Hand-over note: tracked robot chassis

I visited a small specialist maker who sells robot bases through dealers. Their buyers are colleges, labs and inspection firms, who put their own camera, small arm or sensors on top. They want a battery-driven tracked chassis with a closed body, driven by radio. They expect to sell 300 a year.

What they need:

- It travels in the dealers' case, which is 550 x 350 x 150 mm inside. One person lifts it, so it weighs 9 kg at most with its battery.
- It carries 20 kg on top, on a flat area of at least 300 x 120 mm.
- With that load it does 0.15 m/s on the level, climbs a 15-degree ramp without resting, and turns on the spot.
- It crosses 30 mm door sills. With full load it keeps 20 mm of clearance under the body, and it rolls over a 5 mm stone or cable without passing on a hard knock.
- It works for two hours on a charge.
- It charges with the body closed, from a 19 V laptop supply with a 5.5 x 2.5 mm barrel plug.
- It answers a 2.4 GHz hand transmitter and stops when the signal is lost. A stop button on the outside must work even if the controller hangs.
- Two white lights show which end is the front.

It is used on dry floors, yards and gravel paths. Dust is normal; rain and puddles are excluded.

Dealers do the repairs, with hex keys and spanners. They must reach the battery and electronics without taking off a track, tighten a track from outside, and mend a damaged one on the bench. Wearing parts should be ones that a dealer can stock or buy locally.

The designer's answer:

**What 20 kg asks of the tracks**

I allow 7.4 kg for the chassis with its battery, so the loaded robot weighs 27.4 kg, or 269 N. On the 15-degree ramp the slope takes 70 N. Rolling at a tenth of the weight takes 27 N, which makes 48 N a track. Turning on the spot is worse. With a friction of 0.8, taken high to cover the rolling drag too, and 342 mm of track on the ground, the scrubbing moment is 0.8 x 269 x 0.342 / 4 = 18.4 N m. Across tracks 252 mm apart that is 73 N each.

An 11-tooth sprocket at 10.3 mm pitch has a pitch radius of 18.3 mm, so the ramp needs 0.88 N m a side and the turn 1.34 N m. A bought 37 mm gearmotor of 102:1 gives 1 N m continuously, 2.5 N m at peak and 100 rpm at 12 V, which is 11 x 10.3 x 100 / 60 = 189 mm/s. Fifteen teeth would be faster, but the ramp would then need 1.2 N m, more than the motor can sustain.

**Body between the tracks**

A sill needs tracks that rise at both ends. I put the idler 80.5 mm and the sprocket 63.5 mm above the floor, and with the return rollers each loop is about 104 mm high. A body on top of the loops would have 46 mm left in the case before any handles, and would need a drop drive to the sprockets. So the body hangs between the tracks. It is 192 mm wide and 68 mm deep, and its front slopes up behind the track's own rise.

The two motors lie end to end across the tail. Each is 72.6 mm long, and the 186 mm between their mounting faces leaves 41 mm for the main switch and the spanner that tightens it. The sprockets sit at the rear because then the top run and the idler stay slack in forward drive. With front drive the pull would travel round the rear end and along the whole top run.

**Letting one wheel rise**

Rigid wheels would pass every stone to the payload, so each side has eight trailing arms, 24 mm long, with extension springs. Pivots straight from the hull would overhang a 1.5 mm wall by 30 mm. Instead a 2 mm side plate stands 33 mm off the wall on ten aluminium ties. Their two rows, about 30 mm apart in height, turn the overhang into push and pull. The plate, with its arms, wheels and rollers, is also built as a unit on the bench.

At full droop a spring pulls 15 N at 11.9 mm from the pivot. The wheel sits 13.4 mm behind the pivot, so it carries 13 N before it moves. Ten degrees up, the spring pulls 26 N at 13.4 mm, and the wheel carries 21 N after rising 2.6 mm. Fourteen such wheels hold 294 N, enough for the loaded robot. The first arm of each side is held 13 degrees off its stop by the track, and keeps it taut.

Each wheel is a pair of 608 bearings, 18 mm apart, running directly on the track. Any dealer can get them. Guide horns on the track run between the pair.

**A track that can be mended**

A moulded rubber belt comes in one length and is scrapped when it tears. I choose pinned links, about 103 a side. That is some 62,000 a year, which justifies a mould, and acetal runs dry on steel pins. The pins are 1.5 mm stainless wire, upset and knurled at one end to grip the outer knuckle. At peak torque a track pulls 2.5 / 0.0183 = 137 N. On two 7.1 mm knuckles that is 6.4 MPa.

The motor shaft alone would carry this pull 27 mm beyond its boss. So a 688 bearing in the sprocket's outer end runs on a stub axle in an outboard bracket, and takes about 70 % of it. The bracket's 7 mm hole lets the M5 joint find its place before it is tightened, so the shaft isn't bent by the clamping.

In reverse the idler feels both runs, at most 274 N. It slides 6 mm back and 5 mm forward, and three M5 screws, all turned from outside, clamp it. At 2.5 kN each and a friction of 0.15 they hold about 1,100 N. Taking out one link moves the idler about 6 mm, within that range.

**Sheet, lid and electrics**

At 300 a year the hull, lid and plates are laser-cut S235, folded where needed; the hull parts are powder coated. No panel is welded. The ledge, front deck and rear cover are screwed in and close the tub. The cover's cheeks double the walls under the motor screws to 3 mm. Small round parts are turned from bar, and the arms are cut from 3 mm stainless.

The lid is 376 x 193 mm and 1.5 mm thick. After sinking 0.3 mm its flanges land on the walls. With 200 N on the 300 x 120 mm area, a 300 mm strip spanning 190 mm sees 6.5 N m, or 58 MPa. Two M5 screws release it, and two wire stays hold it open.

Without mounting holes buyers would drill their own, and a drill can run through into the battery. So eight M5 nuts are pressed into the lid from below, 100 mm apart, with closed ends that stop a long screw. On four of them a payload puts 50 N each, 45 mm from the wall. That is 2.25 N m on a strip about 90 mm wide, less its hole, or 72 MPa. At the hole's edge it is about twice as much, 144 MPa, against 235 for the sheet.

An 11.1 V, 5.2 Ah pack is clamped near the middle of the floor, with the driver board behind it. Current limits hold each motor to 2.5 N m, and to 1 N m averaged over ten seconds. The switch in the rear panel turns both motor bridges off directly, without the controller. The longer leads run through floor clips, and none crosses a moving joint.

Assembly starts with the empty tub: pressed nuts and studs, rear cover, socket, ties and ledge. Motors, sprockets and switch follow, then the side units, idlers and brackets. Electrics and front deck come next, then the tracks, and the lid last.

**Against the brief**

- Case: met. 496 mm over the lamps, 309 over the idler screw heads, 133 over the lid handles.
- Mass: met on estimate, 7.4 kg allowed and perhaps 7.9 once built, against 9; to be weighed.
- Payload: met on estimate, 58 MPa in the lid when spread over the area, and 72 on four fixing points, with 144 at their holes; a load on one small foot is to be tested. Area: met, about 340 x 143 mm clear between the screw heads and the handles. The payload's weight must come off before the lid opens.
- Speed: 0.19 m/s at the motor's 12 V, about 0.17 at the pack's 11.1 V; to be tested with full load and a low pack.
- Ramp: to be tested. The torque is 0.88 of 1 N m, a thin margin that rests on the assumed rolling drag, and the grip of acetal on a smooth ramp is unknown; below 0.27 the links need rubber pads. There is no brake, so the robot may creep when switched off on a slope, even by the stop. That stays open: it needs a brake, or the maker's answer on whether wedges will do. Two rubber wedges for its tracks aren't in the model yet; their hold on the ramp is to be tested with full load, and a label beside the switch warns to keep clear of its downhill side.
- Turning: met on estimate, 1.34 of 2.5 N m at peak, but above the continuous rating, so it must pause between loaded turns. The sprocket's set screws are to be tested at 2.5 N m.
- Sills: the track's front rises well above 30 mm; climbing is to be tested.
- Clearance: met on estimate. 26.8 mm at the rear, less at most 4 mm of sink with the payload centred, leaves 22.8. A payload further back sinks the tail more; how far back it may sit has to be worked out, here and for the stones.
- Stones: met on estimate, but by only half a millimetre, so to be tested. The last two arms rise least, 9.5 mm, which leaves 5.5 under a centred load; an off-centre one is to be tested. Unladen, the arms rest on their stops and the ride is hard.
- Two hours: 11.1 x 5.2 = 58 Wh gives 2.9 hours at a budget of 20 W; the real draw is to be tested.
- Charging closed: met. The socket is in the front panel, between the lamps. In a side wall it would sit behind the track, whose top run would have to be lifted 8 mm to plug in, and a track that starts can catch the fingers.
- Radio and stop: the receiver and the direct stop are there. Answering the transmitter and stopping on signal loss are missed so far: the controller's firmware, which must stop both tracks without a signal, isn't part of the model and is still to be written and tested.
- Lights: met, two lamps in the front panel.
- Dry, dusty ground: missed so far. Bearings have shields, but seams and slots are open, so dust gets into the hull: the lid needs a foam seal, the wall slots covers and the board a coating.
- Repair: access met. The lid opens with the tracks on, the idler is set from outside, and links are replaced singly. Tools: open. Track pins would need a punch, so dealers are to get a pin press whose M5 screw a hex key turns; it has yet to be drawn. A pin's knurl grips 15 mm2 of acetal, which at 65 MPa and a friction of 0.3 holds about 290 N, and 1 N m on the screw gives about 1,000 N. Circlips on the idler would need pliers, so two spacers hold its bearings, clamped by the bracket's screw. Wearing parts: bearings are sold locally; links, pins, bushes, springs and sprockets are special, so the maker has to supply dealers with them.

The release waits for the firmware, the open points and the tests above.

design.py (build123d, millimetres) builds the pieces and their assembly, and ends with product, the parts list, where each made piece names the folder of its shop programs. Its other words: bodies: what moves as one, the first standing still; joins: how the copies of a body hold; joints: a tree, each at 0 in the pose drawn; stops: copies that meet at the end of a range; rolls: how it runs on the floor; springs: their two ends; cables: drawn only; order: each copy with the way it comes from, and how far; show: about six seconds of the product at work; along: threaded on before the wire is fixed; carries: the load of its use; yearly: how many are made in a year; spec: the ratings, loads, sizes and flows of such a product; drives: what moves each axis; tools: tool points with their payload. Part 1 of 2:

FILE: design.py
"""Tracked robot chassis: a sheet-steel hull between two sprung, linked tracks. The lamps face -x."""
import math

from build123d import *


LEFT, RIGHT = -1, 1
SIDES = {LEFT: "left", RIGHT: "right"}

# Sheet and holes
SHEET, PLATE, ARM_T = 1.5, 2, 3
RELIEF = 1.5  # width of the notch at the end of a bend
CLEAR = {3: 3.4, 4: 4.5, 5: 5.5}  # ISO 273 medium
CLINCH = {3: (4.2, 6.3, 1.5), 4: (5.4, 7.9, 2), 5: (6.4, 8.7, 2)}  # self-clinching nuts: shank, body, height
COARSE = {3: 0.5, 4: 0.7, 5: 0.8}  # ISO 261 pitches
BEARING_GRIP = 0.01  # an N7 seat
EDGE = 0.3  # chamfer of turned pieces

# Hull, in its own frame: x to the rear, z = 0 on top of the lid
RAKE, DECK_Z = 1.5, 100.5  # nose up; height of the lid at x = 0
HALF = 96  # outer face of a side wall
INSIDE = HALF - SHEET
DEPTH = 68
NOSE = -242.5
TUB_SECTION = [(NOSE, -SHEET), (NOSE, -36), (-222, -56.5), (-196, -DEPTH), (218, -DEPTH), (241.5, -44.5)]  # both ends slope as the tracks do, which meet a step first
FLOOR = SHEET - DEPTH
SEAM = 0.25  # between folded panels
LID_FRONT, LID_REAR, LID_FLANGE_END, LID_FLANGE, LID_CORNER = -189, 187, 173, 10, 5
LID_GAP, TAIL_HALF = 0.7, 94
LID_HALF = HALF + 0.6  # the flanges pass the ledge by 0.6
LID_SINK = 0.3  # under a payload the flanges come down on the walls
LID_SCREW = (-182, 65)
FIXINGS, FIXING_H = [(x, 50) for x in (-150, -50, 50, 150)], 9.6  # closed M5 nuts for the payload, and their height
HINGE, HINGE_LUG = (180.5, -6), 6  # the lug is the wall round the stud
HINGE_SCREWS = [(x, y) for x in (165.5, 180) for y in (52, 75)]
LEAF_X, LEAF_Y, LEAF_EAR, LEAF_EAR_END, LEAF_EAR_DROP, LEAF_EYE = (160, 185), (46, 80), 91.7, 173, 15, 4
STAY_D, STAY_EYE, STAY_T, STAY_REACH, STAY_BARREL, STAY_LEAN = 1.5, 10, 1.5, 12, (3.4, 6), 33  # lid stays
STAY_LOOP = [((148, 79, -19), (0, 0, -1)), ((122, 84, -37), (-1, 0, 0)), ((70, 90, -12), (-1, 0, 0))]
COVER_LIFT, COVER_FRONT, COVER_KNEE, TAIL, COVER_BOTTOM = 1.2, 188.8, 222, 243.5, -42
COVER_SLOPE_END = COVER_LIFT - (TAIL - COVER_KNEE)
COVER_SCREWS = [(214.5, -12), (228, -16)]
CHEEK_TOP, CHEEK_BOTTOM, CHEEK_FRONT, CHEEK_KNEE, CHEEK_ROOT = -7, -57, 202, 226, -32
TAB_Y, TAB_W, TAB_DROP, TAB_SCREW_Z = 51, 14, 15, -10
LEDGE_X, LEDGE_DROP = (-199, -171.5), 33
LEDGE_SCREWS = [(-192, -26), (-178.5, -26)]
LAMP_Y, LAMP_Z, LAMP_D, LAMP_H, LAMP_NECK, LAMP_NECK_L, LENS_D, LENS_H = 73, -16.5, 18, 6, 10, 16, 10, 2
PORT_HOLE = 12.1  # the charging socket sits midway between the lamps, clear of the tracks
LABEL_Y, LABEL = 42, (16, 44, 0.2)  # the warning label, beside the main switch
SWITCH_Y, SWITCH_Z, SWITCH_HOLE = 9, -32, 12.2  # the main switch sits in the rear panel, between the motors and clear of the tracks
HANDLE_X, HANDLE_Y, HANDLE_SPAN, HANDLE_RISE, HANDLE_D, HANDLE_BEND, HANDLE_TAP = 23.5, 76.5, 126, 27, 10, 15, 8

# Across the robot: distances from its middle plane
TRACK_Y = 126
PLATE_OUT = 131  # the outer guide horns run outside it
PLATE_IN = PLATE_OUT - PLATE
ARM_OUT = PLATE_IN - 3  # room for the screw heads behind the plate
ARM_IN = ARM_OUT - ARM_T
WHEEL_GAP = 18  # between the two bearings of a wheel
WHEEL_OUT, WHEEL_IN = TRACK_Y + WHEEL_GAP / 2, TRACK_Y - WHEEL_GAP / 2
BRACKET_IN = 146.5
BRACKET_OUT = BRACKET_IN + PLATE

# Bearings: bore, outside, width, outside of the inner ring
B608, B6804, B688 = (8, 22, 7, 12.5), (20, 32, 7, 23.8), (8, 16, 5, 10.6)
WHEEL_R, WHEEL_W, IDLER_R = B608[1] / 2, B608[2], B6804[1] / 2

# Track link: x from its narrow end's pin to its wide end's, z outward
PITCH, LINK_HALF, KNUCKLE, TREAD = 10.3, 20, 2.2, 2.8
PIN_D, PIN_FREE, PIN_SNUG, LINK_PLAY = 1.5, 1.7, 1.55, 0.2
PIN_KNURL, PIN_KNURL_L, PIN_POINT = 1.6, 3, 0.3  # a straight knurl at the outer end, 1.8 over its crests
PIN_HOLES = [((PIN_FREE - PIN_D) / 2, PIN_FREE), (PITCH, PIN_SNUG)]  # the free hole is set in by its play, so that a taut track has its pitch
LINK_NARROW, LINK_INNER = (9.2, 16.3), 5  # span of the narrow end's knuckle; start of the wide end's inner knuckle
LINK_WINDOW, LINK_WEB, LINK_SLIT = (11.4, 14.6), 1.2, 1.3
HORN_Y, HORN_BASE, HORN_TIP, HORN_H = 7.3, (5, 2.4), (1.8, 1.6), 4
LINK_POCKET = (3.8, 11.6)  # between the horns
POCKET_DEPTH, DIMPLE_D, DIMPLE_DEPTH = 2.4, 1.8, 0.6
GROUND_PIN, CLOSING_LINKS = 190.7, 8  # last pin of the ground run; links of the sagging span

# Running gear, as seen from the side: x, and z above the floor
WHEEL_Z = TREAD + KNUCKLE + WHEEL_R
ARM_L, ARM_DROOP, ARM_HUB, ARM_END, ARM_WAIST = 24, 56, 6.5, 5.5, 4
PIVOT_Z = WHEEL_Z + ARM_L * math.sin(math.radians(ARM_DROOP))
ARM_FIRST, ARM_PITCH, ARM_LAST = -179, 50, 168
PIVOTS = [(ARM_FIRST + k * ARM_PITCH, PIVOT_Z) for k in range(7)] + [(ARM_LAST, PIVOT_Z)]
CRANK_L, CRANK_ANGLE, SLOT_W = 14.5, 80, 5.5
# The first slot ends before the guide horns reach its pivot's nut, and the third to fifth before the wheel reaches a tie
SLOT_SWEEPS = [35, 46, 42, 38, 34, 46, 46, 46]
# The first arm keeps the track taut: the track holds it so far off its stop, and is stretched by 35 N, or by 18 N under the rated load
FIRST_LIFT = 13
LIFTS = [FIRST_LIFT] + [0] * (len(PIVOTS) - 1)
ANCHORS = [(x + 30.5, 63) for x, _ in PIVOTS[:-1]] + [(197, 46.5)]
NOTCH, NOTCH_TOP, NOTCHES = (14, 44.5), 37.5, 6  # behind a pivot
PLATE_BOTTOM = 31
LOW_TIES = [(-150.5 + k * ARM_PITCH, 49.5 - k * 1.75) for k in range(5)]
STAY_TIE = (35.5, 77)
TIES = [*LOW_TIES, (148, 50), (-164, 85), (-64.5, 81), STAY_TIE, (176, 72.5)]
RAISED = (-204, 49)
ROLLERS = [(-105, 88), (2, 84.3), (118, 80.3)]
EAR_R = 5.5  # round a roller's screw
PLATE_TOP = [(-191, 91), (160, 79.3), (205, 76)]
PLATE_REAR = [(202, 60), (202, 40), (190, PLATE_BOTTOM)]
PLATE_FRONT = [(-183, PLATE_BOTTOM), (-214, 48), (-198, 58)]
GRIP_AT, GRIP_SPAN, GRIP_RISE, GRIP_W, GRIP_T, GRIP_BEND, GRIP_TAP = (0.5, 64), 64, 20, 12, 5, 8, 6
IDLER = (-227.6, 80.5)
# To set a track: prop the first road wheel 3.5 up, pull the idler forward until the track is taut, and tighten the bracket's three screws.
SLACKEN, TAKE_UP = 6, 5  # the idler slides so far back to free the track, and so far forward for a worn one
T_SLOT, T_NUT = 6, (5.7, 10, 4, 8)  # DIN 508, M5 x 6: tongue, square foot, height of the foot, height
SPROCKET = (224, 63.5)
FRONT_POSTS = [(-182, 85.5), (-165, 62.5)]
NUT_BAR_T, NUT_BAR_END, NUT_BAR_W = 5, 5, 6  # behind the side plate, it takes both screws of the front bracket
REAR_POSTS = [(160.5, 71.5), (159, 40.5), (198, 71)]
THIN_NUT = 2.5  # ISO 4035 M5, at the foot of each rear post
BRACKET_TIP, BRACKET_CORNER = 12, 3
STUB_HOLE = 7  # the stub axle takes its place from the sprocket's bearing, and is tightened last
FRONT_BRACKET = [(-159, 90), (-159, 57)]
FRONT_WINDOW = [(-173.5, 80), (-173.5, 69), (-228, 81)]
REAR_BRACKET = [(155, 76.5), (154.5, 34.5)]
REAR_WINDOW = [(169.5, 65), (169.5, 48.5), (222, 63.8)]

# Turned pieces
SPACER_D, POST_D, TIE_D, BORE_5, BORE_3 = 11, 10, 8, 5.3, 3.2
COLLAR_FLANGE, COLLAR_SEAT, COLLAR_SEAT_L = 2.5, 7.98, 6.8
TIE_L, TIE_TAP, POST_L = PLATE_IN - HALF, 11, BRACKET_IN - PLATE_OUT
PIVOT_BORE, BUSH_D, BUSH_FLANGE_D, BUSH_FLANGE, BUSH_L = 8, 7.94, 10, PLATE_IN - ARM_OUT, ARM_T + 0.2
SLEEVE_D, SLEEVE_L, SLEEVE_FOOT = 4.5, PLATE_OUT + 1 - ARM_OUT, (7, PLATE_IN - 0.5 - ARM_OUT)
STUB_FLOAT = 0.5  # the sprocket's bearing is free along its stub axle
AXLE_SEAT, AXLE_SHOULDER, AXLE_BORE, AXLE_RECESS = 19.98, 22.5, 20.1, (12, 3.5)
AXLE_L = BRACKET_IN - HALF - 0.5  # short, so that the bracket clamps both bearings through their spacers

# Sprocket, with the gaps of ISO 606 for a roller of the knuckle's size: seating angle 130, pressure angle 9
TEETH, TOOTH_TIP, TOOTH_SEAT, TOOTH_FLARE, FLANK_R = 11, 21.7, KNUCKLE + 0.1, 25, 10.5
PITCH_R = PITCH / 2 / math.sin(math.pi / TEETH)
RING_Y, RING_T = 12, 2  # the two toothed rings, from the middle of the track
HUB_Y, HUB_NECK, HUB_FLANGE, HUB_WAIST, HUB_RECESS, HUB_RECESS_L = 100, 16, 29, 21, 13, 13
HUB_STEPS = [(HUB_NECK, TRACK_Y - RING_Y - RING_T - HUB_Y), (2 * TOOTH_TIP, TRACK_Y - RING_Y - HUB_Y), (HUB_FLANGE, WHEEL_IN - HUB_Y),
             (HUB_WAIST, WHEEL_OUT - HUB_Y), (HUB_FLANGE, TRACK_Y + RING_Y - HUB_Y), (2 * TOOTH_TIP, TRACK_Y + RING_Y + RING_T - HUB_Y)]
HUB_L = HUB_STEPS[-1][1]
SET_SCREWS = (4, 9.5)

# 37 mm gearmotor with encoder
GEARBOX, CAN, ENCODER = (36.8, 26.5), (34.8, 30.7), (34, 15.4)
SHAFT_D, SHAFT_L, SHAFT_FLAT, SHAFT_FLAT_L, SHAFT_OFFSET, BOSS_D, BOSS_H = 6, 22, 2.4, 15.5, 7, 12, 6
MOTOR_PCD, MOTOR_THREAD, MOTOR_CLOCK = 31, 3.6, 50
MOTOR_Y = INSIDE - SHEET

# Springs of 5 N/mm (the last 6), 15 N on the droop stop. The rated load sinks the wheels 4 mm at most, and all sixteen reach their stops at 2.2 g
SPRING_Y, SPRING_D, SPRING_WIRE = 117.5, 11, 1.5
SPRING_COILS, SPRING_STRETCH, REAR_COILS, REAR_STRETCH = 12, 3, 10, 2.5  # stretch in mm, on the droop stop
HOOK_POST_D, HOOK_SEAT, HOOK_GROOVE, HOOK_END = 7.5, 6, 2, SPRING_Y - 2.5  # each hook swivels in the groove of a post

# Electrics on the floor, in the hull's frame
BATTERY_X, BATTERY = -40, (70, 57, 39)
PAD_T, PAD_SQUEEZED = 6, 4
CLAMP_W, CLAMP_FOOT, CLAMP_TAB, CLAMP_PLAY = 30, 16, (24, 12), 0.5
CLAMP_H = PAD_SQUEEZED + BATTERY[2] + SHEET
CLAMP_HALF = BATTERY[0] / 2 + CLAMP_PLAY + SHEET
CLAMP_SCREW = CLAMP_HALF + 9.5
BOARD_X, BOARD, BOARD_T, BOARD_CORNER, BOARD_LIFT = 100, (124, 96), 1.6, 3, 6.5
BOARD_HOLES = [(i * (BOARD[0] / 2 - 4.5), j * (BOARD[1] / 2 - 4.5)) for i in (-1, 1) for j in (-1, 1)]
STANDOFF_D = 4.2
RECEIVER_AT, RECEIVER = (75, 70), (35, 22, 12)
AERIAL_Y, AERIAL_Z, AERIAL, AERIAL_HOLE = -13, -32, (16, 23, 1.6), 4  # on the outside of the rear panel, over the hole for its lead
FRONT_CLIPS, TAIL_CLIP, CLIP_Y, CLIP = (-150, -40), 140, 62, (14, 16, 9)
XT30, JST_VH, JST_XH = 5, 3.96, 2.5  # pin pitches
PLUGS = {  # on the board: x, y, pitch
    "battery": (-54, 0, XT30), "charge": (-55, -20, JST_XH), "switch": (-55, 20, JST_XH), "receiver": (-12, 42, JST_XH),
    "left lamp": (-55, -32, JST_XH), "left motor": (53, -26, JST_VH), "left encoder": (55, -8, JST_XH),
    "right lamp": (-55, 32, JST_XH), "right motor": (53, 26, JST_VH), "right encoder": (55, 8, JST_XH)}
PLUG_H, WIRE_ARCH = 12, 12
POWER_WIRE, MOTOR_WIRE, THIN_WIRE, SIGNAL_WIRE = 3, 2.2, 1.5, 1.2  # 1.5, 0.75, 0.35 and 0.14 mm2


def polar(centre, radius, degrees):
    return centre[0] + radius * math.cos(math.radians(degrees)), centre[1] + radius * math.sin(math.radians(degrees))


def bearing_to(a, b):
    """The direction from a to b, in degrees."""
    return math.degrees(math.atan2(b[1] - a[1], b[0] - a[0]))


def on_wall(point):
    """A point of the running gear in the hull's frame."""
    return polar((0, 0), math.dist((0, DECK_Z), point), bearing_to((0, DECK_Z), point) + RAKE)


WHEELS = [polar(p, ARM_L, lift - ARM_DROOP) for p, lift in zip(PIVOTS, LIFTS)]
CRANKS = [polar(p, CRANK_L, lift + CRANK_ANGLE) for p, lift in zip(PIVOTS, LIFTS)]
HOOK = (HOOK_SEAT + SPRING_WIRE) / 2  # from a post's axis to the middle of the wire that is hooked round it
FRONT_SPRING_L, SPRING_L, REAR_SPRING_L = (math.dist(CRANKS[k], ANCHORS[k]) + 2 * HOOK for k in (0, 1, -1))
GRIP_SCREWS = [polar(GRIP_AT, way * GRIP_SPAN / 2, -RAKE) for way in (-1, 1)]
MOTOR_AT = polar(on_wall(SPROCKET), -SHAFT_OFFSET, MOTOR_CLOCK)
MOTOR_SCREWS = [polar(MOTOR_AT, MOTOR_PCD / 2, MOTOR_CLOCK + 30 + 60 * k) for k in range(6)]
SIDE_VIEW = Plane.XZ  # sketches on it are extruded toward -y


# ---------------------------------------------------------------- sketches

def outline(corners, plane=Plane.XY):
    """A polygon; a third number rounds that corner."""
    with BuildSketch(plane) as sketch:
        area = sum(a[0] * b[1] - a[1] * b[0] for a, b in zip(corners, [*corners[1:], corners[0]]))
        Polygon(*[c[:2] for c in corners[::1 if area > 0 else -1]], align=None)
        for x, y, radius in (c for c in corners if len(c) == 3):
            fillet(sketch.vertices().sort_by_distance((x, y, 0))[0], radius)
    return sketch.sketch


def folded(points, t, plane):
    """The section of a bent sheet, which lies to the left of the points. Inside radii are one thickness."""
    ways = [bearing_to(a, b) for a, b in zip(points, points[1:])]
    near, far = [points[0]], [polar(points[0], t, ways[0] + 90)]
    for point, before, after in zip(points[1:], ways, ways[1:]):
        turn = (after - before + 180) % 360 - 180
        near.append((*point, 2 * t if turn > 0 else t))
        far.append((*polar(point, t / math.cos(math.radians(turn / 2)), before + turn / 2 + 90), t if turn > 0 else 2 * t))
    return outline([*near, points[-1], polar(points[-1], t, ways[-1] + 90), *far[::-1]], plane)


def tangent(point, centre, radius, hand):
    """The direction from a point that just passes a circle, leaving it on the left (hand 1) or right (-1)."""
    return bearing_to(point, centre) - hand * math.degrees(math.asin(min(radius / math.dist(point, centre), 1)))


def touch(point, centre, radius, hand):
    return polar(centre, radius, tangent(point, centre, radius, hand) - hand * 90)


def turned(steps, bore=0):
    """Half section of a turned piece from (diameter, up to z) steps, with chamfered ends."""
    first, last, top = steps[0][0] / 2, steps[-1][0] / 2, steps[-1][1]
    skin = [(first - EDGE, 0), (first, EDGE)]
    for (d, z), (next_d, _) in zip(steps, steps[1:]):
        skin += [(d / 2, z), (next_d / 2, z)]
    return outline([(bore / 2, 0), *skin, (last, top - EDGE), (last - EDGE, top), (bore / 2, top)], Plane.XZ)


def blind_thread(size, depth):
    """The room of a tapped hole whose core is drilled three pitches deeper."""
    core, bottom = (size - COARSE[size]) / 2, -depth - 3 * COARSE[size]
    with BuildPart() as hole:
        revolve(outline([(0, 0), (size / 2, 0), (size / 2, -depth), (core, -depth), (core, bottom), (0, bottom - 0.6 * core)], Plane.XZ), Axis.Z)
    return hole.part


def take_up_slot(at):
    """The way of an M5 screw of the tensioner, which touches each end."""
    with BuildSketch() as slot:
        with Locations((at[0] + (SLACKEN - TAKE_UP) / 2, at[1])):
            SlotOverall(SLACKEN + TAKE_UP + 5, CLEAR[5])
    return slot.sketch


# ---------------------------------------------------------------- hull

def make_hull_tub():
    bend = HALF - 2 * SHEET
    (front, _), (rear, _) = TUB_SECTION[3:5]
    fold_from, fold_to = front + 2.5, rear - 3
    sill = 2 * SHEET - DEPTH
    wall_rear, wall_knee = TAIL - SHEET - SEAM, COVER_KNEE - 1.1
    step, seat = HINGE[0] - HINGE_LUG, -LID_FLANGE - LID_SINK
    wall = [*TUB_SECTION[:3], (front - 6.8, sill), (rear + 3, sill), (wall_rear, sill + wall_rear - rear - 3),
            (wall_rear, wall_knee - wall_rear - SHEET), (wall_knee, -SHEET), (HINGE[0], -SHEET), (step, HINGE[1]),
            (step, seat), (LID_FRONT - LID_GAP, seat, LID_CORNER + LID_GAP), (LID_FRONT - LID_GAP, -SHEET)]
    with BuildPart() as tub:
        extrude(folded(TUB_SECTION, SHEET, SIDE_VIEW), INSIDE - SEAM, both=True)  # lamp panel, glacis, floor and rear lip
        with Locations(*[((fold_from + fold_to) / 2, side * HALF, -DEPTH) for side in SIDES]):
            Box(fold_to - fold_from + 2 * RELIEF, 2 * (HALF - bend), 4 * SHEET, mode=Mode.SUBTRACT)
        extrude(folded([(-HALF, sill + 1), (-HALF, -DEPTH), (HALF, -DEPTH), (HALF, sill + 1)], SHEET, Plane.YZ.offset(fold_from)), fold_to - fold_from)
        for face in (INSIDE, -HALF):
            with BuildSketch(SIDE_VIEW.offset(face)):
                add(outline(wall))
                with Locations(HINGE):
                    Circle(HINGE_LUG)
            extrude(amount=SHEET)
        with BuildSketch(SIDE_VIEW):  # through both walls
            for d, places in ((CLEAR[5], map(on_wall, TIES)), (CLEAR[4], LEDGE_SCREWS), (CLEAR[3], COVER_SCREWS + MOTOR_SCREWS),
                              (BOSS_D + 0.3, [on_wall(SPROCKET)]), (3, [HINGE])):
                with Locations(*places):
                    Circle(d / 2)
            with Locations(polar(on_wall(IDLER), (SLACKEN - TAKE_UP) / 2, RAKE)):
                RectangleRounded(SLACKEN + TAKE_UP + T_NUT[1] + 2, T_SLOT, 0.8, rotation=RAKE)  # way of the idler's T-slot nut
        extrude(amount=HALF, both=True, mode=Mode.SUBTRACT)
        with BuildSketch(Plane.YZ.offset(NOSE)):  # lamp panel
            with Locations((0, LAMP_Z)):
                Circle(PORT_HOLE / 2)
            for side in SIDES:
                with Locations((side * LAMP_Y, LAMP_Z)):
                    Circle(LAMP_NECK / 2 + 0.15)
                with Locations((side * TAB_Y, TAB_SCREW_Z)):
                    Circle(CLINCH[4][0] / 2)
                with Locations((side * TAB_Y, -SHEET)):
                    Rectangle(TAB_W + 1, 2 * SHEET)
        extrude(amount=SHEET, mode=Mode.SUBTRACT)
        with BuildSketch(Plane.XY.offset(-DEPTH)):  # floor
            with Locations(*[(BOARD_X + x, y) for x, y in BOARD_HOLES]):
                Circle(STANDOFF_D / 2)
            with Locations(*[(BATTERY_X + way * CLAMP_SCREW, 0) for way in (-1, 1)]):
                Circle(2)
        extrude(amount=SHEET, mode=Mode.SUBTRACT)
    return tub.part


def make_front_deck():
    rear = LID_FRONT - LID_GAP
    with BuildPart() as deck:
        with BuildSketch():
            with Locations(((NOSE + rear) / 2, 0)):
                Rectangle(rear - NOSE, 2 * HALF)
            with Locations(*[(NOSE, side * TAB_Y) for side in SIDES]):
                Rectangle(4 * SHEET, TAB_W + 2 * RELIEF, mode=Mode.SUBTRACT)
        extrude(amount=-SHEET)
        for side in SIDES:
            extrude(folded([(NOSE + 4, 0), (NOSE - SHEET, 0), (NOSE - SHEET, -TAB_DROP)], SHEET, SIDE_VIEW.offset(side * TAB_Y)), TAB_W / 2, both=True)
        fillet(deck.edges().filter_by(Axis.X).group_by(Axis.Z)[0], 3)
        with Locations(*[Plane((NOSE - SHEET, side * TAB_Y, TAB_SCREW_Z), z_dir=(-1, 0, 0)) for side in SIDES]):
            Hole(CLEAR[4] / 2, SHEET)
    return deck.part


def make_rear_cover():
    root = TAIL - 2 * SHEET
    cheek = [(root, COVER_BOTTOM), (root + CHEEK_BOTTOM - COVER_BOTTOM, CHEEK_BOTTOM, 6), (CHEEK_FRONT, CHEEK_BOTTOM, 6), (CHEEK_FRONT, CHEEK_TOP, 6), (CHEEK_KNEE, CHEEK_TOP, 2),
             (root - 3, CHEEK_TOP + CHEEK_KNEE - root + 3, 2), (root - 3, CHEEK_ROOT + 5), (root, CHEEK_ROOT + 5)]
    fold_top = cheek[-1][1]
    with BuildPart() as cover:
        extrude(folded([(TAIL, COVER_BOTTOM), (TAIL, COVER_SLOPE_END), (COVER_KNEE, COVER_LIFT), (COVER_FRONT, COVER_LIFT)], SHEET, SIDE_VIEW), HALF, both=True)
        with Locations(*[(TAIL, side * HALF, fold_top + RELIEF) for side in SIDES]):
            Box(4 * SHEET, 2 * (HALF - INSIDE + 2 * SHEET), DEPTH, align=(Align.CENTER, Align.CENTER, Align.MAX), mode=Mode.SUBTRACT)
        extrude(folded([(root - 1, -INSIDE), (TAIL, -INSIDE), (TAIL, INSIDE), (root - 1, INSIDE)], SHEET, Plane.XY.offset(COVER_BOTTOM)), fold_top - COVER_BOTTOM)
        for face in (INSIDE - SHEET, -INSIDE):
            extrude(outline(cheek, SIDE_VIEW.offset(face)), SHEET)  # the cheeks double the walls under the motors
        with BuildSketch(SIDE_VIEW):
            for d, places in ((CLEAR[3], MOTOR_SCREWS), (BOSS_D + 0.3, [on_wall(SPROCKET)]), (CLINCH[3][0], COVER_SCREWS)):
                with Locations(*places):
                    Circle(d / 2)
        extrude(amount=HALF, both=True, mode=Mode.SUBTRACT)
        with Locations(Plane((TAIL, AERIAL_Y, AERIAL_Z), z_dir=(1, 0, 0))):
            Hole(AERIAL_HOLE / 2, SHEET)
        with Locations(Plane((TAIL, SWITCH_Y, SWITCH_Z), z_dir=(1, 0, 0))):
            Hole(SWITCH_HOLE / 2, SHEET)
    return cover.part


def make_lid():
    with BuildPart() as lid:
        extrude(folded([(LID_HALF, -LID_FLANGE), (LID_HALF, 0), (-LID_HALF, 0), (-LID_HALF, -LID_FLANGE)], SHEET, Plane.YZ.offset(LID_FRONT)), LID_FLANGE_END - LID_FRONT)
        fillet(lid.edges().filter_by(Axis.Y).group_by(Axis.Z)[0], LID_CORNER)
        with BuildSketch():  # the tail dips between the walls as the lid opens
            with Locations(((LID_FLANGE_END + LID_REAR) / 2, 0)):
                Rectangle(LID_REAR - LID_FLANGE_END, 2 * TAIL_HALF)
            with Locations(*[(LID_FLANGE_END + RELIEF / 2, side * LID_HALF) for side in SIDES]):
                Rectangle(RELIEF, 4 * SHEET, mode=Mode.SUBTRACT)
        extrude(amount=-SHEET)
        for size, places in ((5, [LID_SCREW]), (3, HINGE_SCREWS), (4, [(HANDLE_X + way * HANDLE_SPAN / 2, HANDLE_Y) for way in (-1, 1)])):
            with Locations(*[(x, side * y) for x, y in places for side in SIDES]):
                Hole(CLEAR[size] / 2, SHEET)
        with Locations(*[(x, side * y) for x, y in FIXINGS for side in SIDES]):
            Hole(CLINCH[5][0] / 2, SHEET)
    return lid.part


def make_lid_ledge():
    with BuildPart() as ledge:
        extrude(folded([(INSIDE, -LEDGE_DROP), (INSIDE, -SHEET), (-INSIDE, -SHEET), (-INSIDE, -LEDGE_DROP)], PLATE, Plane.YZ.offset(LEDGE_X[0])), LEDGE_X[1] - LEDGE_X[0])
        fillet(ledge.edges().filter_by(Axis.Y).group_by(Axis.Z)[0], 3)
        with Locations(*[(LID_SCREW[0], side * LID_SCREW[1], -SHEET) for side in SIDES]):
            Hole(CLINCH[5][0] / 2, PLATE)
        with BuildSketch(SIDE_VIEW):
            with Locations(*LEDGE_SCREWS):
                Circle(CLINCH[4][0] / 2)
        extrude(amount=HALF, both=True, mode=Mode.SUBTRACT)
    return ledge.part


def make_hinge_leaf(side=RIGHT):
    (front, rear), (inner, outer) = LEAF_X, LEAF_Y
    knee, eye_top = -SHEET - 2 * PLATE, HINGE[1] + LEAF_EYE
    ear = [(front, knee), (front, -LEAF_EAR_DROP, 3), (HINGE[0] + LEAF_EYE, -LEAF_EAR_DROP, 5), (HINGE[0] + LEAF_EYE, eye_top, 3.5),
           (HINGE[0] - LEAF_EYE - 0.5, eye_top, 2), (HINGE[0] - LEAF_EYE - 0.5, knee - RELIEF), (LEAF_EAR_END, knee - RELIEF), (LEAF_EAR_END, knee)]
    with BuildPart() as leaf:
        extrude(outline([(front, inner, 3), (rear, inner, 3), (rear, outer, 3), (front, outer)], Plane.XY.offset(-SHEET)), -PLATE)
        extrude(folded([(LEAF_EAR, knee - 1), (LEAF_EAR, -SHEET), (outer, -SHEET)], PLATE, Plane.YZ.offset(front)), LEAF_EAR_END - front)
        extrude(outline(ear, SIDE_VIEW.offset(-LEAF_EAR)), PLATE)
        with Locations(*[(x, y, -SHEET) for x, y in HINGE_SCREWS]):
            Hole(CLINCH[3][0] / 2, PLATE)
        with Locations(Plane((HINGE[0], LEAF_EAR, HINGE[1]), z_dir=(0, 1, 0))):
            Hole(SLEEVE_D / 2 + 0.15, PLATE)
        if side == LEFT:
            mirror(about=Plane.XZ, mode=Mode.REPLACE)
    return leaf.part


def make_handle(span, rise, bend, tap, depth, section):
    hole = blind_thread(tap, depth)
    with BuildPart() as handle:
        with BuildLine(Plane.XZ) as path:
            FilletPolyline((-span / 2, 0), (-span / 2, rise), (span / 2, rise), (span / 2, 0), radius=bend)
        with BuildSketch(Plane.XY.shift_origin((-span / 2, 0, 0))):
            section()
        sweep(path=path.line)
        with Locations(*[Plane((way * span / 2, 0, 0), z_dir=(0, 0, -1)) for way in (-1, 1)]):
            add(hole, mode=Mode.SUBTRACT)
    return handle.part


def make_lid_handle():
    return make_handle(HANDLE_SPAN, HANDLE_RISE, HANDLE_BEND, 4, HANDLE_TAP, lambda: Circle(HANDLE_D / 2))


def make_side_handle():
    return make_handle(GRIP_SPAN, GRIP_RISE, GRIP_BEND, 3, GRIP_TAP, lambda: RectangleRounded(GRIP_T, GRIP_W, 1))


def make_battery_clamp():
    toe, (tab_w, tab_drop) = CLAMP_HALF + CLAMP_FOOT, CLAMP_TAB
    side_face = BATTERY[1] / 2 + CLAMP_PLAY + SHEET
    with BuildPart() as clamp:
        extrude(folded([(toe, SHEET), (CLAMP_HALF, SHEET), (CLAMP_HALF, CLAMP_H), (-CLAMP_HALF, CLAMP_H), (-CLAMP_HALF, SHEET), (-toe, SHEET)], SHEET, SIDE_VIEW), CLAMP_W / 2, both=True)
        extrude(folded([(side_face, CLAMP_H - tab_drop), (side_face, CLAMP_H), (-side_face, CLAMP_H), (-side_face, CLAMP_H - tab_drop)], SHEET, Plane.YZ), tab_w / 2, both=True)
        fillet(clamp.edges().filter_by(Axis.Z).filter_by(lambda e: abs(e.center().X) > toe - 0.1), 3)
        with Locations((CLAMP_SCREW, 0, SHEET), (-CLAMP_SCREW, 0, SHEET)):
            Hole(CLEAR[4] / 2 + 0.25, SHEET)
    return clamp.part


def make_slab(length, width, height, corner):
    with BuildPart() as slab:
        with BuildSketch():
            RectangleRounded(length, width, corner)
        extrude(amount=height)
    return slab.part


def make_battery_pad():
    return make_slab(BATTERY[0] - 10, BATTERY[1] - 12, PAD_T, 3)


def make_driver_board():
    with BuildPart() as board:
        with BuildSketch():
            RectangleRounded(*BOARD, BOARD_CORNER)
            with Locations(*BOARD_HOLES):
                Circle(1.6, mode=Mode.SUBTRACT)
        extrude(amount=BOARD_T)
    return board.part


# ---------------------------------------------------------------- running gear

def make_side_plate():
    notches = [corner for x, _ in PIVOTS[:NOTCHES][::-1] for corner in (
        (x + NOTCH[1], PLATE_BOTTOM, 1), (x + NOTCH[1], NOTCH_TOP, 1), (x + NOTCH[0], NOTCH_TOP, 1), (x + NOTCH[0], PLATE_BOTTOM, 1))]
    trim = math.degrees((SLOT_W - SLEEVE_D) / 2 / CRANK_L)  # the sleeve touches each end of its slot
    with BuildPart() as plate:
        extrude(outline([(*PLATE_TOP[0], 2), PLATE_TOP[1], (*PLATE_TOP[2], 2), PLATE_REAR[0], (*PLATE_REAR[1], 3), (*PLATE_REAR[2], 3), *notches,
                         (*PLATE_FRONT[0], 3), (*PLATE_FRONT[1], 5), (*PLATE_FRONT[2], 3)]), PLATE)
        with BuildSketch():
            with Locations(*ROLLERS):
                Circle(EAR_R)
        extrude(amount=PLATE)
        with BuildSketch():
            for pivot, sweep_angle in zip(PIVOTS, SLOT_SWEEPS):
                SlotArc(Edge.make_circle(CRANK_L, Plane((*pivot, 0)), CRANK_ANGLE + trim, CRANK_ANGLE + sweep_angle - trim), SLOT_W)
            for d, places in ((BORE_5, PIVOTS), (CLEAR[5], [*TIES, *ROLLERS, RAISED, *REAR_POSTS]), (CLEAR[3], GRIP_SCREWS + ANCHORS)):
                with Locations(*places):
                    Circle(d / 2)
        extrude(amount=PLATE, mode=Mode.SUBTRACT)
        for post in FRONT_POSTS:
            extrude(take_up_slot(post), PLATE, mode=Mode.SUBTRACT)
    return plate.part


def make_nut_bar():
    upper, lower = FRONT_POSTS
    with BuildPart() as bar:
        with BuildSketch():
            SlotCenterPoint(tuple((a + b) / 2 for a, b in zip(upper, lower)), lower, NUT_BAR_W)
            with Locations(upper, lower):
                Circle(NUT_BAR_END)
                Circle(2.5, mode=Mode.SUBTRACT)  # tapped M5
        extrude(amount=NUT_BAR_T)
    return bar.part


def make_bracket(axle, axle_hole, corners, window, window_tip, posts):
    top, bottom = corners
    hand = 1 if axle[0] < top[0] else -1
    with BuildPart() as bracket:
        extrude(outline([touch(top, axle, BRACKET_TIP, hand), (*top, BRACKET_CORNER), (*bottom, BRACKET_CORNER), touch(bottom, axle, BRACKET_TIP, -hand)]), PLATE)
        with BuildSketch():
            with Locations(axle):
                Circle(BRACKET_TIP)
        extrude(amount=PLATE)
        extrude(outline([(*window[0], 2), (*window[1], 2), (*window[2], window_tip)]), PLATE, mode=Mode.SUBTRACT)
        with Locations(axle):
            Hole(axle_hole / 2)
        with Locations(*posts):
            Hole(CLEAR[5] / 2)
    return bracket.part


def make_front_bracket():
    return make_bracket(IDLER, CLEAR[5], FRONT_BRACKET, FRONT_WINDOW, 1.8, FRONT_POSTS)


def make_rear_bracket():
    return make_bracket(SPROCKET, STUB_HOLE, REAR_BRACKET, REAR_WINDOW, 2.3, REAR_POSTS)


ARM_WHEEL, ARM_CRANK = polar((0, 0), ARM_L, -ARM_DROOP), polar((0, 0), CRANK_L, CRANK_ANGLE)


def make_swing_arm():
    with BuildPart() as arm:
        with BuildSketch():
            Circle(ARM_HUB)
            SlotCenterPoint(tuple(v / 2 for v in ARM_WHEEL), ARM_WHEEL, 2 * ARM_END)
            SlotCenterPoint(tuple(v / 2 for v in ARM_CRANK), ARM_CRANK, 2 * ARM_WAIST)
            for d, at in ((PIVOT_BORE, (0, 0)), (BORE_5, ARM_WHEEL), (BORE_3, ARM_CRANK)):
                with Locations(at):
                    Circle(d / 2, mode=Mode.SUBTRACT)
        extrude(amount=ARM_T)
    return arm.part


STUB_FLANGE = BRACKET_IN - HUB_Y - HUB_L - STUB_FLOAT

# Turned sleeves: (diameter, up to z) steps, and the bore
SLEEVES = {
    "Axle collar": ([(SPACER_D, COLLAR_FLANGE), (COLLAR_SEAT, COLLAR_FLANGE + COLLAR_SEAT_L)], BORE_5),
    "Pivot bush": ([(BUSH_FLANGE_D, BUSH_FLANGE), (BUSH_D, BUSH_FLANGE + BUSH_L)], BORE_5),
    "Outer wheel spacer": ([(SPACER_D, WHEEL_OUT - ARM_OUT)], BORE_5),
    "Wheel spacer": ([(SPACER_D, ARM_IN - WHEEL_IN)], BORE_5),
    "Outer roller spacer": ([(SPACER_D, WHEEL_OUT - PLATE_OUT)], BORE_5),
    "Roller spacer": ([(SPACER_D, PLATE_IN - WHEEL_IN)], BORE_5),
    "Stub axle": ([(SPACER_D, STUB_FLANGE), (COLLAR_SEAT, STUB_FLANGE + B688[2] + 3 * STUB_FLOAT)], 5),  # tapped M5
    "Crank post": ([(HOOK_POST_D, ARM_IN - HOOK_END)], 3),  # tapped M3
    "Anchor post": ([(HOOK_POST_D, PLATE_IN - HOOK_END)], 3),  # tapped M3
    "Stop sleeve": ([SLEEVE_FOOT, (SLEEVE_D, SLEEVE_L)], BORE_3),
    "Tensioner spacer": ([(POST_D, POST_L)], BORE_5),
    "Bracket standoff": ([(TIE_D, POST_L - THIN_NUT)], 5),  # tapped M5
    "Idler spacer": ([(AXLE_SHOULDER, WHEEL_GAP)], AXLE_BORE),
    "Idler end spacer": ([(AXLE_SHOULDER, BRACKET_IN - WHEEL_OUT - WHEEL_W)], AXLE_BORE),
}


def make_sleeve(name):
    with BuildPart() as sleeve:
        revolve(turned(*SLEEVES[name]), Axis.Z)
    return sleeve.part


HOOK_RIM = SPRING_Y - HOOK_GROOVE / 2 - HOOK_END  # beyond a post's groove


def make_hook_post(name):
    steps, bore = SLEEVES[name]
    with BuildPart() as post:
        revolve(turned(steps, bore), Axis.Z)
        with BuildSketch(Plane.XY.offset(steps[-1][1] - HOOK_RIM)):
            Circle(HOOK_POST_D)
            Circle(HOOK_SEAT / 2, mode=Mode.SUBTRACT)
        extrude(amount=-HOOK_GROOVE, mode=Mode.SUBTRACT)
    return post.part


def make_tie_spacer():
    hole = blind_thread(5, TIE_TAP)
    with BuildPart() as tie:
        revolve(turned([(TIE_D, TIE_L)]), Axis.Z)
        with Locations(Plane.XY.offset(TIE_L), -Plane.XY):
            add(hole, mode=Mode.SUBTRACT)
    return tie.part


def make_idler_axle():
    with BuildPart() as axle:
        revolve(turned([(AXLE_SHOULDER, WHEEL_IN - WHEEL_W - HALF), (AXLE_SEAT, AXLE_L)]), Axis.Z)
        with Locations(-Plane.XY):
            CounterBoreHole(CLEAR[5] / 2, AXLE_RECESS[0] / 2, AXLE_RECESS[1])  # the recess clears the tongue of the T-slot nut
    return axle.part


TOOTH_FLANK = polar((PITCH_R, 0), TOOTH_SEAT, 90 + TOOTH_FLARE)  # where a seat runs into a flank
FLANK_CENTRE = polar(TOOTH_FLANK, FLANK_R, 90 + TOOTH_FLARE)
TOOTH_MOUTH = polar(FLANK_CENTRE, FLANK_R, TOOTH_FLARE - 90 + 35)  # the flank's arc runs on past the tip


def make_sprocket():
    flank, mouth = TOOTH_FLANK, TOOTH_MOUTH
    with BuildSketch() as gap:
        with BuildLine():
            ThreePointArc(flank, (PITCH_R - TOOTH_SEAT, 0), (flank[0], -flank[1]))
            RadiusArc(mouth, flank, FLANK_R)
            RadiusArc((flank[0], -flank[1]), (mouth[0], -mouth[1]), FLANK_R)
            Line(mouth, (mouth[0], -mouth[1]))
        make_face()
    with BuildPart() as sprocket:
        revolve(turned(HUB_STEPS, SHAFT_D), Axis.Z)
        with BuildSketch():
            with PolarLocations(0, TEETH):
                add(gap.sketch)
        extrude(amount=HUB_L, mode=Mode.SUBTRACT)
        with Locations((0, 0, HUB_L)):
            CounterBoreHole(HUB_RECESS / 2, (B688[1] - BEARING_GRIP) / 2, B688[2], HUB_RECESS_L)  # seat of a 688 bearing
        chamfer(sprocket.edges().filter_by(GeomType.CIRCLE).group_by(Axis.Z)[-1].sort_by(SortBy.LENGTH)[-1], EDGE)
        with BuildSketch(Plane.YZ):
            with Locations(*[(0, z) for z in SET_SCREWS]):
                Circle(2)
        extrude(amount=-HUB_NECK / 2, mode=Mode.SUBTRACT)  # set screws on the shaft's flat
    return sprocket.part


def make_spring(length):
    loop, inside = SPRING_D - SPRING_WIRE, SPRING_D - 2 * SPRING_WIRE
    with BuildPart() as spring:
        with BuildSketch(SIDE_VIEW):
            with Locations((0, loop / 2), (0, length - loop / 2)):
                Circle(SPRING_D / 2)
                Circle(inside / 2, mode=Mode.SUBTRACT)
            Rectangle(SPRING_D, length, align=(Align.CENTER, Align.MIN), mode=Mode.INTERSECT)
        extrude(amount=SPRING_WIRE / 2, both=True)
        with BuildSketch(Plane.XY.offset(inside)):
            Circle(SPRING_D / 2)
            Circle(inside / 2, mode=Mode.SUBTRACT)
        extrude(amount=length - 2 * inside)
    return spring.part


LINK_WIDE = [(LINK_INNER, LINK_NARROW[0] - LINK_PLAY), (LINK_NARROW[1] + LINK_PLAY, LINK_HALF)]  # knuckles of the wide end


def make_track_link(pin_holes=True):
    clear, (narrow_in, narrow_out), (window_in, window_out) = KNUCKLE + LINK_PLAY, LINK_NARROW, LINK_WINDOW
    (inner_in, inner_out), (outer_in, _) = LINK_WIDE
    front = [(LINK_SLIT, 0), (LINK_SLIT, inner_in - LINK_PLAY), (clear, inner_in - LINK_PLAY), (clear, narrow_in), (0, narrow_in)]
    web = [*front, (0, window_in), (PITCH - clear, window_in), (PITCH - clear, inner_out), (PITCH, inner_out), (PITCH, inner_in), (PITCH - LINK_SLIT, inner_in), (PITCH - LINK_SLIT, 0)]
    chevron = [*front, (0, 14), (0.9, 14), (KNUCKLE - 0.1, window_in), (5.5, 8.6), (PITCH - LINK_SLIT, 7.6), (PITCH - LINK_SLIT, 0)]
    wing = [(0, window_out), (0, narrow_out), (clear, narrow_out), (PITCH - 1.5, LINK_HALF), (PITCH, LINK_HALF), (PITCH, outer_in), (PITCH - clear, outer_in), (PITCH - clear, window_out)]
    underside = Plane.XY.offset(-KNUCKLE)
    with BuildPart() as link:
        extrude(outline(web, underside), KNUCKLE + LINK_WEB)
        extrude(outline(chevron), TREAD)
        extrude(outline(wing, underside), 2 * KNUCKLE)
        extrude(outline([(3.6, window_out + 0.9), (7, window_out + 0.9), (7, 17.8)], Plane.XY.offset(KNUCKLE)), -1, mode=Mode.SUBTRACT)
        for x, (start, end) in ((0, LINK_NARROW), *((PITCH, span) for span in LINK_WIDE)):
            with BuildSketch(SIDE_VIEW.offset(-start)):
                with Locations((x, 0)):
                    Circle(KNUCKLE)
            extrude(amount=start - end)
        for drop, size in ((0, HORN_BASE), (HORN_H, HORN_TIP)):
            with BuildSketch(underside.offset(-drop)):
                with Locations((PITCH / 2, HORN_Y)):
                    Rectangle(*size)
        loft()
        mirror(about=Plane.XZ)
        with BuildSketch(underside):
            with Locations((PITCH / 2, 0)):
                Rectangle(*LINK_POCKET)
        extrude(amount=POCKET_DEPTH, taper=2, mode=Mode.SUBTRACT)
        with Locations((PITCH / 2, 0, TREAD)):
            Hole(DIMPLE_D / 2, DIMPLE_DEPTH)
        if pin_holes:
            for x, d in PIN_HOLES:
                with Locations(Location((x, 0, 0), (90, 0, 0))):
                    Cylinder(d / 2, 2 * LINK_HALF, mode=Mode.SUBTRACT)
    return link.part


PIN_BAND = 2 * LINK_HALF - PIN_KNURL_L
PIN_SECTION = [(0, 0), (PIN_D / 2 - PIN_POINT / 2, 0), (PIN_D / 2, PIN_POINT), (PIN_D / 2, PIN_BAND - PIN_POINT), (PIN_KNURL / 2, PIN_BAND),
               (PIN_KNURL / 2, 2 * LINK_HALF), (0, 2 * LINK_HALF)]


def make_track_pin():
    with BuildPart() as pin:
        revolve(outline(PIN_SECTION, Plane.XZ), Axis.Z)
    return pin.part


# ---------------------------------------------------------------- bought parts

def make_screw(d, length, button=False):
    """ISO 4762 cap screw or ISO 7380 button head."""
    head, high, key = ({3: (5.7, 1.65, 2), 4: (7.6, 2.2, 2.5), 5: (9.5, 2.75, 3)} if button else {3: (5.5, 3, 2.5), 5: (8.5, 5, 4)})[d]
    with BuildPart() as screw:
        with BuildSketch(Plane.XZ):
            with BuildLine():
                rim = (head / 2, 0.15 * high if button else 0.9 * high)
                crown = (0.22 * head if button else head / 2 - 0.1 * high, high)
                Polyline(crown, (0, high), (0, -length), (0.38 * d, -length), (d / 2, 0.12 * d - length), (d / 2, 0), (head / 2, 0), rim)
                RadiusArc(crown, rim, 0.6 * head) if button else Line(crown, rim)
            make_face()
        revolve()
        with BuildSketch(Plane.XY.offset(high)):
            RegularPolygon(key / 2, 6, major_radius=False)
        extrude(amount=-0.55 * high, mode=Mode.SUBTRACT)
    return screw.part


def make_set_screw():
    """ISO 4026 M4 x 5."""
    with BuildPart() as screw:
        revolve(outline([(0, 0), (2, 0), (2, -4.5), (1.5, -5), (0, -5)], Plane.XZ), Axis.Z)
        with BuildSketch():
            RegularPolygon(1, 6, major_radius=False)
        extrude(amount=-2, mode=Mode.SUBTRACT)
    return screw.part


def make_nut(d, flats, high, collar=0):
    """A hexagon nut; with a collar, the nylon-insert nut of ISO 10511."""
    with BuildPart() as nut:
        with BuildSketch():
            RegularPolygon(flats / 2, 6, major_radius=False)
        extrude(amount=high)
        if collar:
            with Locations((0, 0, high)):
                Cone(0.47 * flats, 0.4 * flats, collar, align=(Align.CENTER, Align.CENTER, Align.MIN))
        Hole(d / 2)
    return nut.part


def make_round(section):
    """A washer, ring, stud or other round standard part from its half section."""
    with BuildPart() as part:
        revolve(outline(section, Plane.XZ), Axis.Z)
    return part.part


def make_tube(bore, outside, length):
    return make_round([(bore / 2, 0), (outside / 2, 0), (outside / 2, length), (bore / 2, length)])


def make_stud(d, length):
    return make_round([(0, 0), (d / 2, 0), (d / 2, length), (0, length)])


def make_t_slot_nut():
    """Its shoulders bear on z = 0, and its tongue points up."""
    tongue, foot, foot_h, high = T_NUT
    with BuildPart() as nut:
        Box(foot, foot, foot_h, align=(Align.CENTER, Align.CENTER, Align.MAX))
        Box(foot, tongue, high - foot_h, align=(Align.CENTER, Align.CENTER, Align.MIN))
        with Locations((0, 0, high - foot_h)):
            Hole(2.5)
    return nut.part


def make_clinch_nut(d):
    shank, body, high = CLINCH[d]
    return make_round([(d / 2, -0.9), (shank / 2, -0.9), (shank / 2, 0), (body / 2, 0), (body / 2, high), (d / 2, high)])


def make_blind_nut():
    """An M5 clinch nut with a closed end, which stops a long screw."""
    shank, body, _ = CLINCH[5]
    return make_round([(2.5, -0.9), (shank / 2, -0.9), (shank / 2, 0), (body / 2, 0), (body / 2, FIXING_H), (0, FIXING_H), (0, FIXING_H - 1.5), (2.5, FIXING_H - 1.5)])


def make_stay_eye():
    """It lies on z = 0, and its barrel points along x."""
    barrel, length = STAY_BARREL
    with BuildPart() as eye:
        with BuildSketch():
            Circle(STAY_EYE / 2)
            Rectangle(STAY_REACH - length + 2, 0.7 * STAY_EYE, align=(Align.MIN, Align.CENTER))
            Circle(BORE_5 / 2, mode=Mode.SUBTRACT)
        extrude(amount=STAY_T)
        with BuildSketch(Plane.YZ.offset(STAY_REACH)):
            with Locations((0, barrel / 2 + 0.1)):
                Circle(barrel / 2)
        extrude(amount=-length)
    return eye.part


def make_inner_ring(bearing):
    bore, _, width, shoulder = bearing
    return make_round([(bore / 2 + EDGE, 0), (shoulder / 2, 0), (shoulder / 2, width), (bore / 2 + EDGE, width), (bore / 2, width - EDGE), (bore / 2, EDGE)])


def make_outer_ring(bearing):
    """With its two shields, which lie 0.3 below the faces."""
    _, outside, width, shoulder = bearing
    lip, rim, skin = shoulder / 2 + 0.05, shoulder / 2 + 0.35 * (outside - shoulder), outside / 2
    return make_round([(lip, 0.3), (rim, 0.3), (rim, 0), (skin - 0.3, 0), (skin, 0.3), (skin, width - 0.3), (skin - 0.3, width), (rim, width), (rim, width - 0.3), (lip, width - 0.3)])


MOTOR_HOLES = [polar((-SHAFT_OFFSET, 0), MOTOR_PCD / 2, 30 + 60 * k) for k in range(6)]
MOTOR_L = GEARBOX[1] + CAN[1] + ENCODER[1]


def make_gearmotor():
    """The output shaft lies on z, and the mounting face at z = 0."""
    with BuildPart() as motor:
        z = 0
        for d, length in (GEARBOX, CAN):
            with Locations((-SHAFT_OFFSET, 0, z)):
                Cylinder(d / 2, length, align=(Align.CENTER, Align.CENTER, Align.MAX))
            z -= length
        chamfer(motor.edges().filter_by(GeomType.CIRCLE).filter_by(lambda e: e.radius > CAN[0] / 2 + 0.1), 0.4)
        Cylinder(BOSS_D / 2, BOSS_H, align=(Align.CENTER, Align.CENTER, Align.MIN))
        with Locations((0, 0, BOSS_H)):
            Hole(SHAFT_D / 2 + 0.02, BOSS_H + 8)
        with Locations(*MOTOR_HOLES):
            Hole(1.5, MOTOR_THREAD)
    return motor.part

def make_encoder():
    with BuildPart() as cap:
        with Locations((-SHAFT_OFFSET, 0, -MOTOR_L)):
            Cylinder(ENCODER[0] / 2, ENCODER[1], align=(Align.CENTER, Align.CENTER, Align.MIN))
        fillet(cap.edges().sort_by(Axis.Z)[0], 1.5)
    return cap.part


def make_motor_shaft():
    with BuildPart() as shaft:
        radius = SHAFT_D / 2 - 0.01
        revolve(outline([(0, -8), (radius, -8), (radius, SHAFT_L - 0.5), (radius - 0.5, SHAFT_L), (0, SHAFT_L)], Plane.XZ), Axis.Z)
        with Locations((-SHAFT_FLAT, 0, SHAFT_L)):
            Box(2, SHAFT_D, SHAFT_FLAT_L, align=(Align.MAX, Align.CENTER, Align.MAX), mode=Mode.SUBTRACT)
    return shaft.part


def make_lamp():
    neck, rim, lens = LAMP_NECK / 2, LAMP_D / 2, LENS_D / 2
    return make_round([(0, -LAMP_NECK_L), (neck, -LAMP_NECK_L), (neck, 0), (rim, 0), (rim, LAMP_H - 2), (rim - 2, LAMP_H), (lens, LAMP_H), (lens, LAMP_H - 2), (0, LAMP_H - 2)])


def make_lamp_lens():
    with BuildPart() as lens:
        with BuildSketch(Plane.XZ):
            with BuildLine():
                Polyline((0, LAMP_H + LENS_H), (0, LAMP_H - 2), (LENS_D / 2, LAMP_H - 2), (LENS_D / 2, LAMP_H))
                TangentArc((0, LAMP_H + LENS_H), (LENS_D / 2, LAMP_H), tangent=(1, 0))
            make_face()
        revolve()
    return lens.part


DC_PANEL_SOCKET_PIN = 2.45  # centre pin
DC_PANEL_SOCKET_MOUTH = 6.3  # opening for the plug
DC_PANEL_SOCKET_FLANGE = 13.8  # flange diameter
DC_PANEL_SOCKET_FLANGE_H = 2  # flange height
DC_PANEL_SOCKET_NECK = 12  # major diameter of the neck's thread
DC_PANEL_SOCKET_FLATS = 11  # across the neck's two flats
DC_PANEL_SOCKET_LEN = 14  # neck length behind the panel's front
DC_PANEL_SOCKET_DEEP = 10  # depth that the plug enters
DC_PANEL_SOCKET_PANEL = 2  # panel thickness as drawn
DC_PANEL_SOCKET_NUT = 14  # nut, across flats
DC_PANEL_SOCKET_NUT_H = 4.3  # nut height
DC_PANEL_SOCKET_TAGS = [[0, 0], [0, -4], [0, 4]]  # solder tags, as [x, y]: centre pin, sleeve, switch
DC_PANEL_SOCKET_TAG = [2.2, 0.4, 4.5]  # tag: width, thickness, length


def make_dc_panel_socket_body():
    with BuildPart() as body:
        Cylinder(DC_PANEL_SOCKET_NECK / 2, DC_PANEL_SOCKET_LEN, align=(Align.CENTER, Align.CENTER, Align.MAX))
        Box(DC_PANEL_SOCKET_NECK, DC_PANEL_SOCKET_FLATS, 2 * DC_PANEL_SOCKET_LEN, mode=Mode.INTERSECT)  # two flats keep it from turning
        Cylinder(DC_PANEL_SOCKET_FLANGE / 2, DC_PANEL_SOCKET_FLANGE_H, align=(Align.CENTER, Align.CENTER, Align.MIN))
        chamfer(body.edges().group_by(Axis.Z)[-1], 0.5)
        with Locations((0, 0, DC_PANEL_SOCKET_FLANGE_H)):
            Cylinder(DC_PANEL_SOCKET_MOUTH / 2, DC_PANEL_SOCKET_DEEP, align=(Align.CENTER, Align.CENTER, Align.MAX), mode=Mode.SUBTRACT)
    return body.part


def make_dc_panel_socket_metal():
    wide, thick, long = DC_PANEL_SOCKET_TAG
    with BuildPart() as metal:
        with Locations((0, 0, DC_PANEL_SOCKET_FLANGE_H - DC_PANEL_SOCKET_DEEP)):
            Cylinder(DC_PANEL_SOCKET_PIN / 2, DC_PANEL_SOCKET_DEEP - 1, align=(Align.CENTER, Align.CENTER, Align.MIN))
        fillet(metal.edges().group_by(Axis.Z)[-1], 0.3 * DC_PANEL_SOCKET_PIN)
        for x, y in DC_PANEL_SOCKET_TAGS:
            with Locations((x, y, -DC_PANEL_SOCKET_LEN - long / 2)):
                Box(wide, thick, long)
            with Locations(Location((x, y, -DC_PANEL_SOCKET_LEN - 0.65 * long), (90, 0, 0))):
                Cylinder(0.28 * wide, 2, mode=Mode.SUBTRACT)  # wire eye
    return metal.part


def make_dc_panel_socket_nut():
    with BuildPart() as nut:
        with BuildSketch(Plane.XY.offset(-DC_PANEL_SOCKET_PANEL)):
            RegularPolygon(DC_PANEL_SOCKET_NUT / 2, 6, major_radius=False, rotation=30)
            Circle(DC_PANEL_SOCKET_NECK / 2 + 0.02, mode=Mode.SUBTRACT)
        extrude(amount=-DC_PANEL_SOCKET_NUT_H)
    return nut.part


PANEL_PUSH_BUTTON_BARREL = 12  # barrel thread, major diameter
PANEL_PUSH_BUTTON_HEAD = 14  # head diameter
PANEL_PUSH_BUTTON_HEAD_H = 1.5  # head height
PANEL_PUSH_BUTTON_BUTTON = 9  # button diameter
PANEL_PUSH_BUTTON_RAISE = 0.3  # how far the button stands above the head
PANEL_PUSH_BUTTON_TRAVEL = 1.5  # button travel
PANEL_PUSH_BUTTON_THREAD_L = 12  # threaded length behind the panel's front
PANEL_PUSH_BUTTON_DEPTH = 18  # depth behind the panel's front, without the tabs
PANEL_PUSH_BUTTON_TABS = [[-2.5, 0], [2.5, 0]]  # tabs' places, x and y
PANEL_PUSH_BUTTON_TAB_L = 5  # tab length
PANEL_PUSH_BUTTON_NUT = 14  # nut across flats
PANEL_PUSH_BUTTON_PANEL = 2  # panel thickness for which the nut is drawn
PANEL_PUSH_BUTTON_RING = []  # diameter of the light ring, on lit sizes


def make_panel_push_button_body():
    with BuildPart() as body:
        with Locations((0, 0, PANEL_PUSH_BUTTON_HEAD_H / 2)):
            Cylinder(PANEL_PUSH_BUTTON_HEAD / 2, PANEL_PUSH_BUTTON_HEAD_H)
        chamfer(body.edges().sort_by(Axis.Z)[-1], 0.8)
        with Locations((0, 0, -PANEL_PUSH_BUTTON_THREAD_L / 2)):
            Cylinder(PANEL_PUSH_BUTTON_BARREL / 2, PANEL_PUSH_BUTTON_THREAD_L)
        with Locations((0, 0, -PANEL_PUSH_BUTTON_DEPTH / 2)):
            Cylinder(PANEL_PUSH_BUTTON_BARREL / 2 - 1, PANEL_PUSH_BUTTON_DEPTH)  # plastic switch block
        with Locations(*[(x, y, -PANEL_PUSH_BUTTON_DEPTH - PANEL_PUSH_BUTTON_TAB_L / 2) for x, y in PANEL_PUSH_BUTTON_TABS]):
            Box(0.5, 2.2 if PANEL_PUSH_BUTTON_BARREL < 14 else 2.8, PANEL_PUSH_BUTTON_TAB_L)
        with Locations(*[Location((x, y, -PANEL_PUSH_BUTTON_DEPTH - PANEL_PUSH_BUTTON_TAB_L + 2), (0, 90, 0)) for x, y in PANEL_PUSH_BUTTON_TABS]):
            Cylinder(0.6, 1, mode=Mode.SUBTRACT)
        for ring in PANEL_PUSH_BUTTON_RING:  # light ring round the button
            with Locations((0, 0, PANEL_PUSH_BUTTON_HEAD_H)):
                Cylinder(ring / 2, 0.5, mode=Mode.SUBTRACT)
        with Locations((0, 0, PANEL_PUSH_BUTTON_HEAD_H - 2.6 - PANEL_PUSH_BUTTON_TRAVEL)):
            Cylinder(PANEL_PUSH_BUTTON_BUTTON / 2 + 0.1, 9, align=(Align.CENTER, Align.CENTER, Align.MIN), mode=Mode.SUBTRACT)
    return body.part


def make_panel_push_button_button():
    with BuildPart() as button:
        with Locations((0, 0, PANEL_PUSH_BUTTON_HEAD_H - 2.5)):
            Cylinder(PANEL_PUSH_BUTTON_BUTTON / 2, 2.5 + PANEL_PUSH_BUTTON_RAISE, align=(Align.CENTER, Align.CENTER, Align.MIN))
        fillet(button.edges().sort_by(Axis.Z)[-1], 0.25)
    return button.part


def make_panel_push_button_nut():
    with BuildPart() as nut:
        with BuildSketch(Plane.XY.offset(-PANEL_PUSH_BUTTON_PANEL)):
            RegularPolygon(PANEL_PUSH_BUTTON_NUT / 2, 6, major_radius=False)
            Circle(PANEL_PUSH_BUTTON_BARREL / 2 + 0.04, mode=Mode.SUBTRACT)
        extrude(amount=-3)
    return nut.part


def make_cable_clip():
    length, width, height = CLIP
    with BuildPart() as clip:
        Box(length, width, 1.5, align=(Align.CENTER, Align.CENTER, Align.MIN))
        with BuildSketch(Plane.YZ):
            with Locations((0, height / 2)):
                RectangleRounded(width - 3, height, 2)
            with Locations((0, height / 2 + 0.15)):
                RectangleRounded(width - 5.4, height - 2.7, 1, mode=Mode.SUBTRACT)
        extrude(amount=3, both=True)
    return clip.part


# ---------------------------------------------------------------- the line of the track

def wrap(pin, way, wheels, hand, done):
    """Lays links from a pin round the wheels, each as close as the wheels let it lie, until done(pin)."""
    pins = []
    while not done(pin):
        turns = [(hand * (tangent(pin, centre, radius, hand) - way) + 90) % 360 - 90 for centre, radius in wheels]
        way += hand * min(turns)
        pin = polar(pin, PITCH, way)
        pins.append(pin)
    return pins
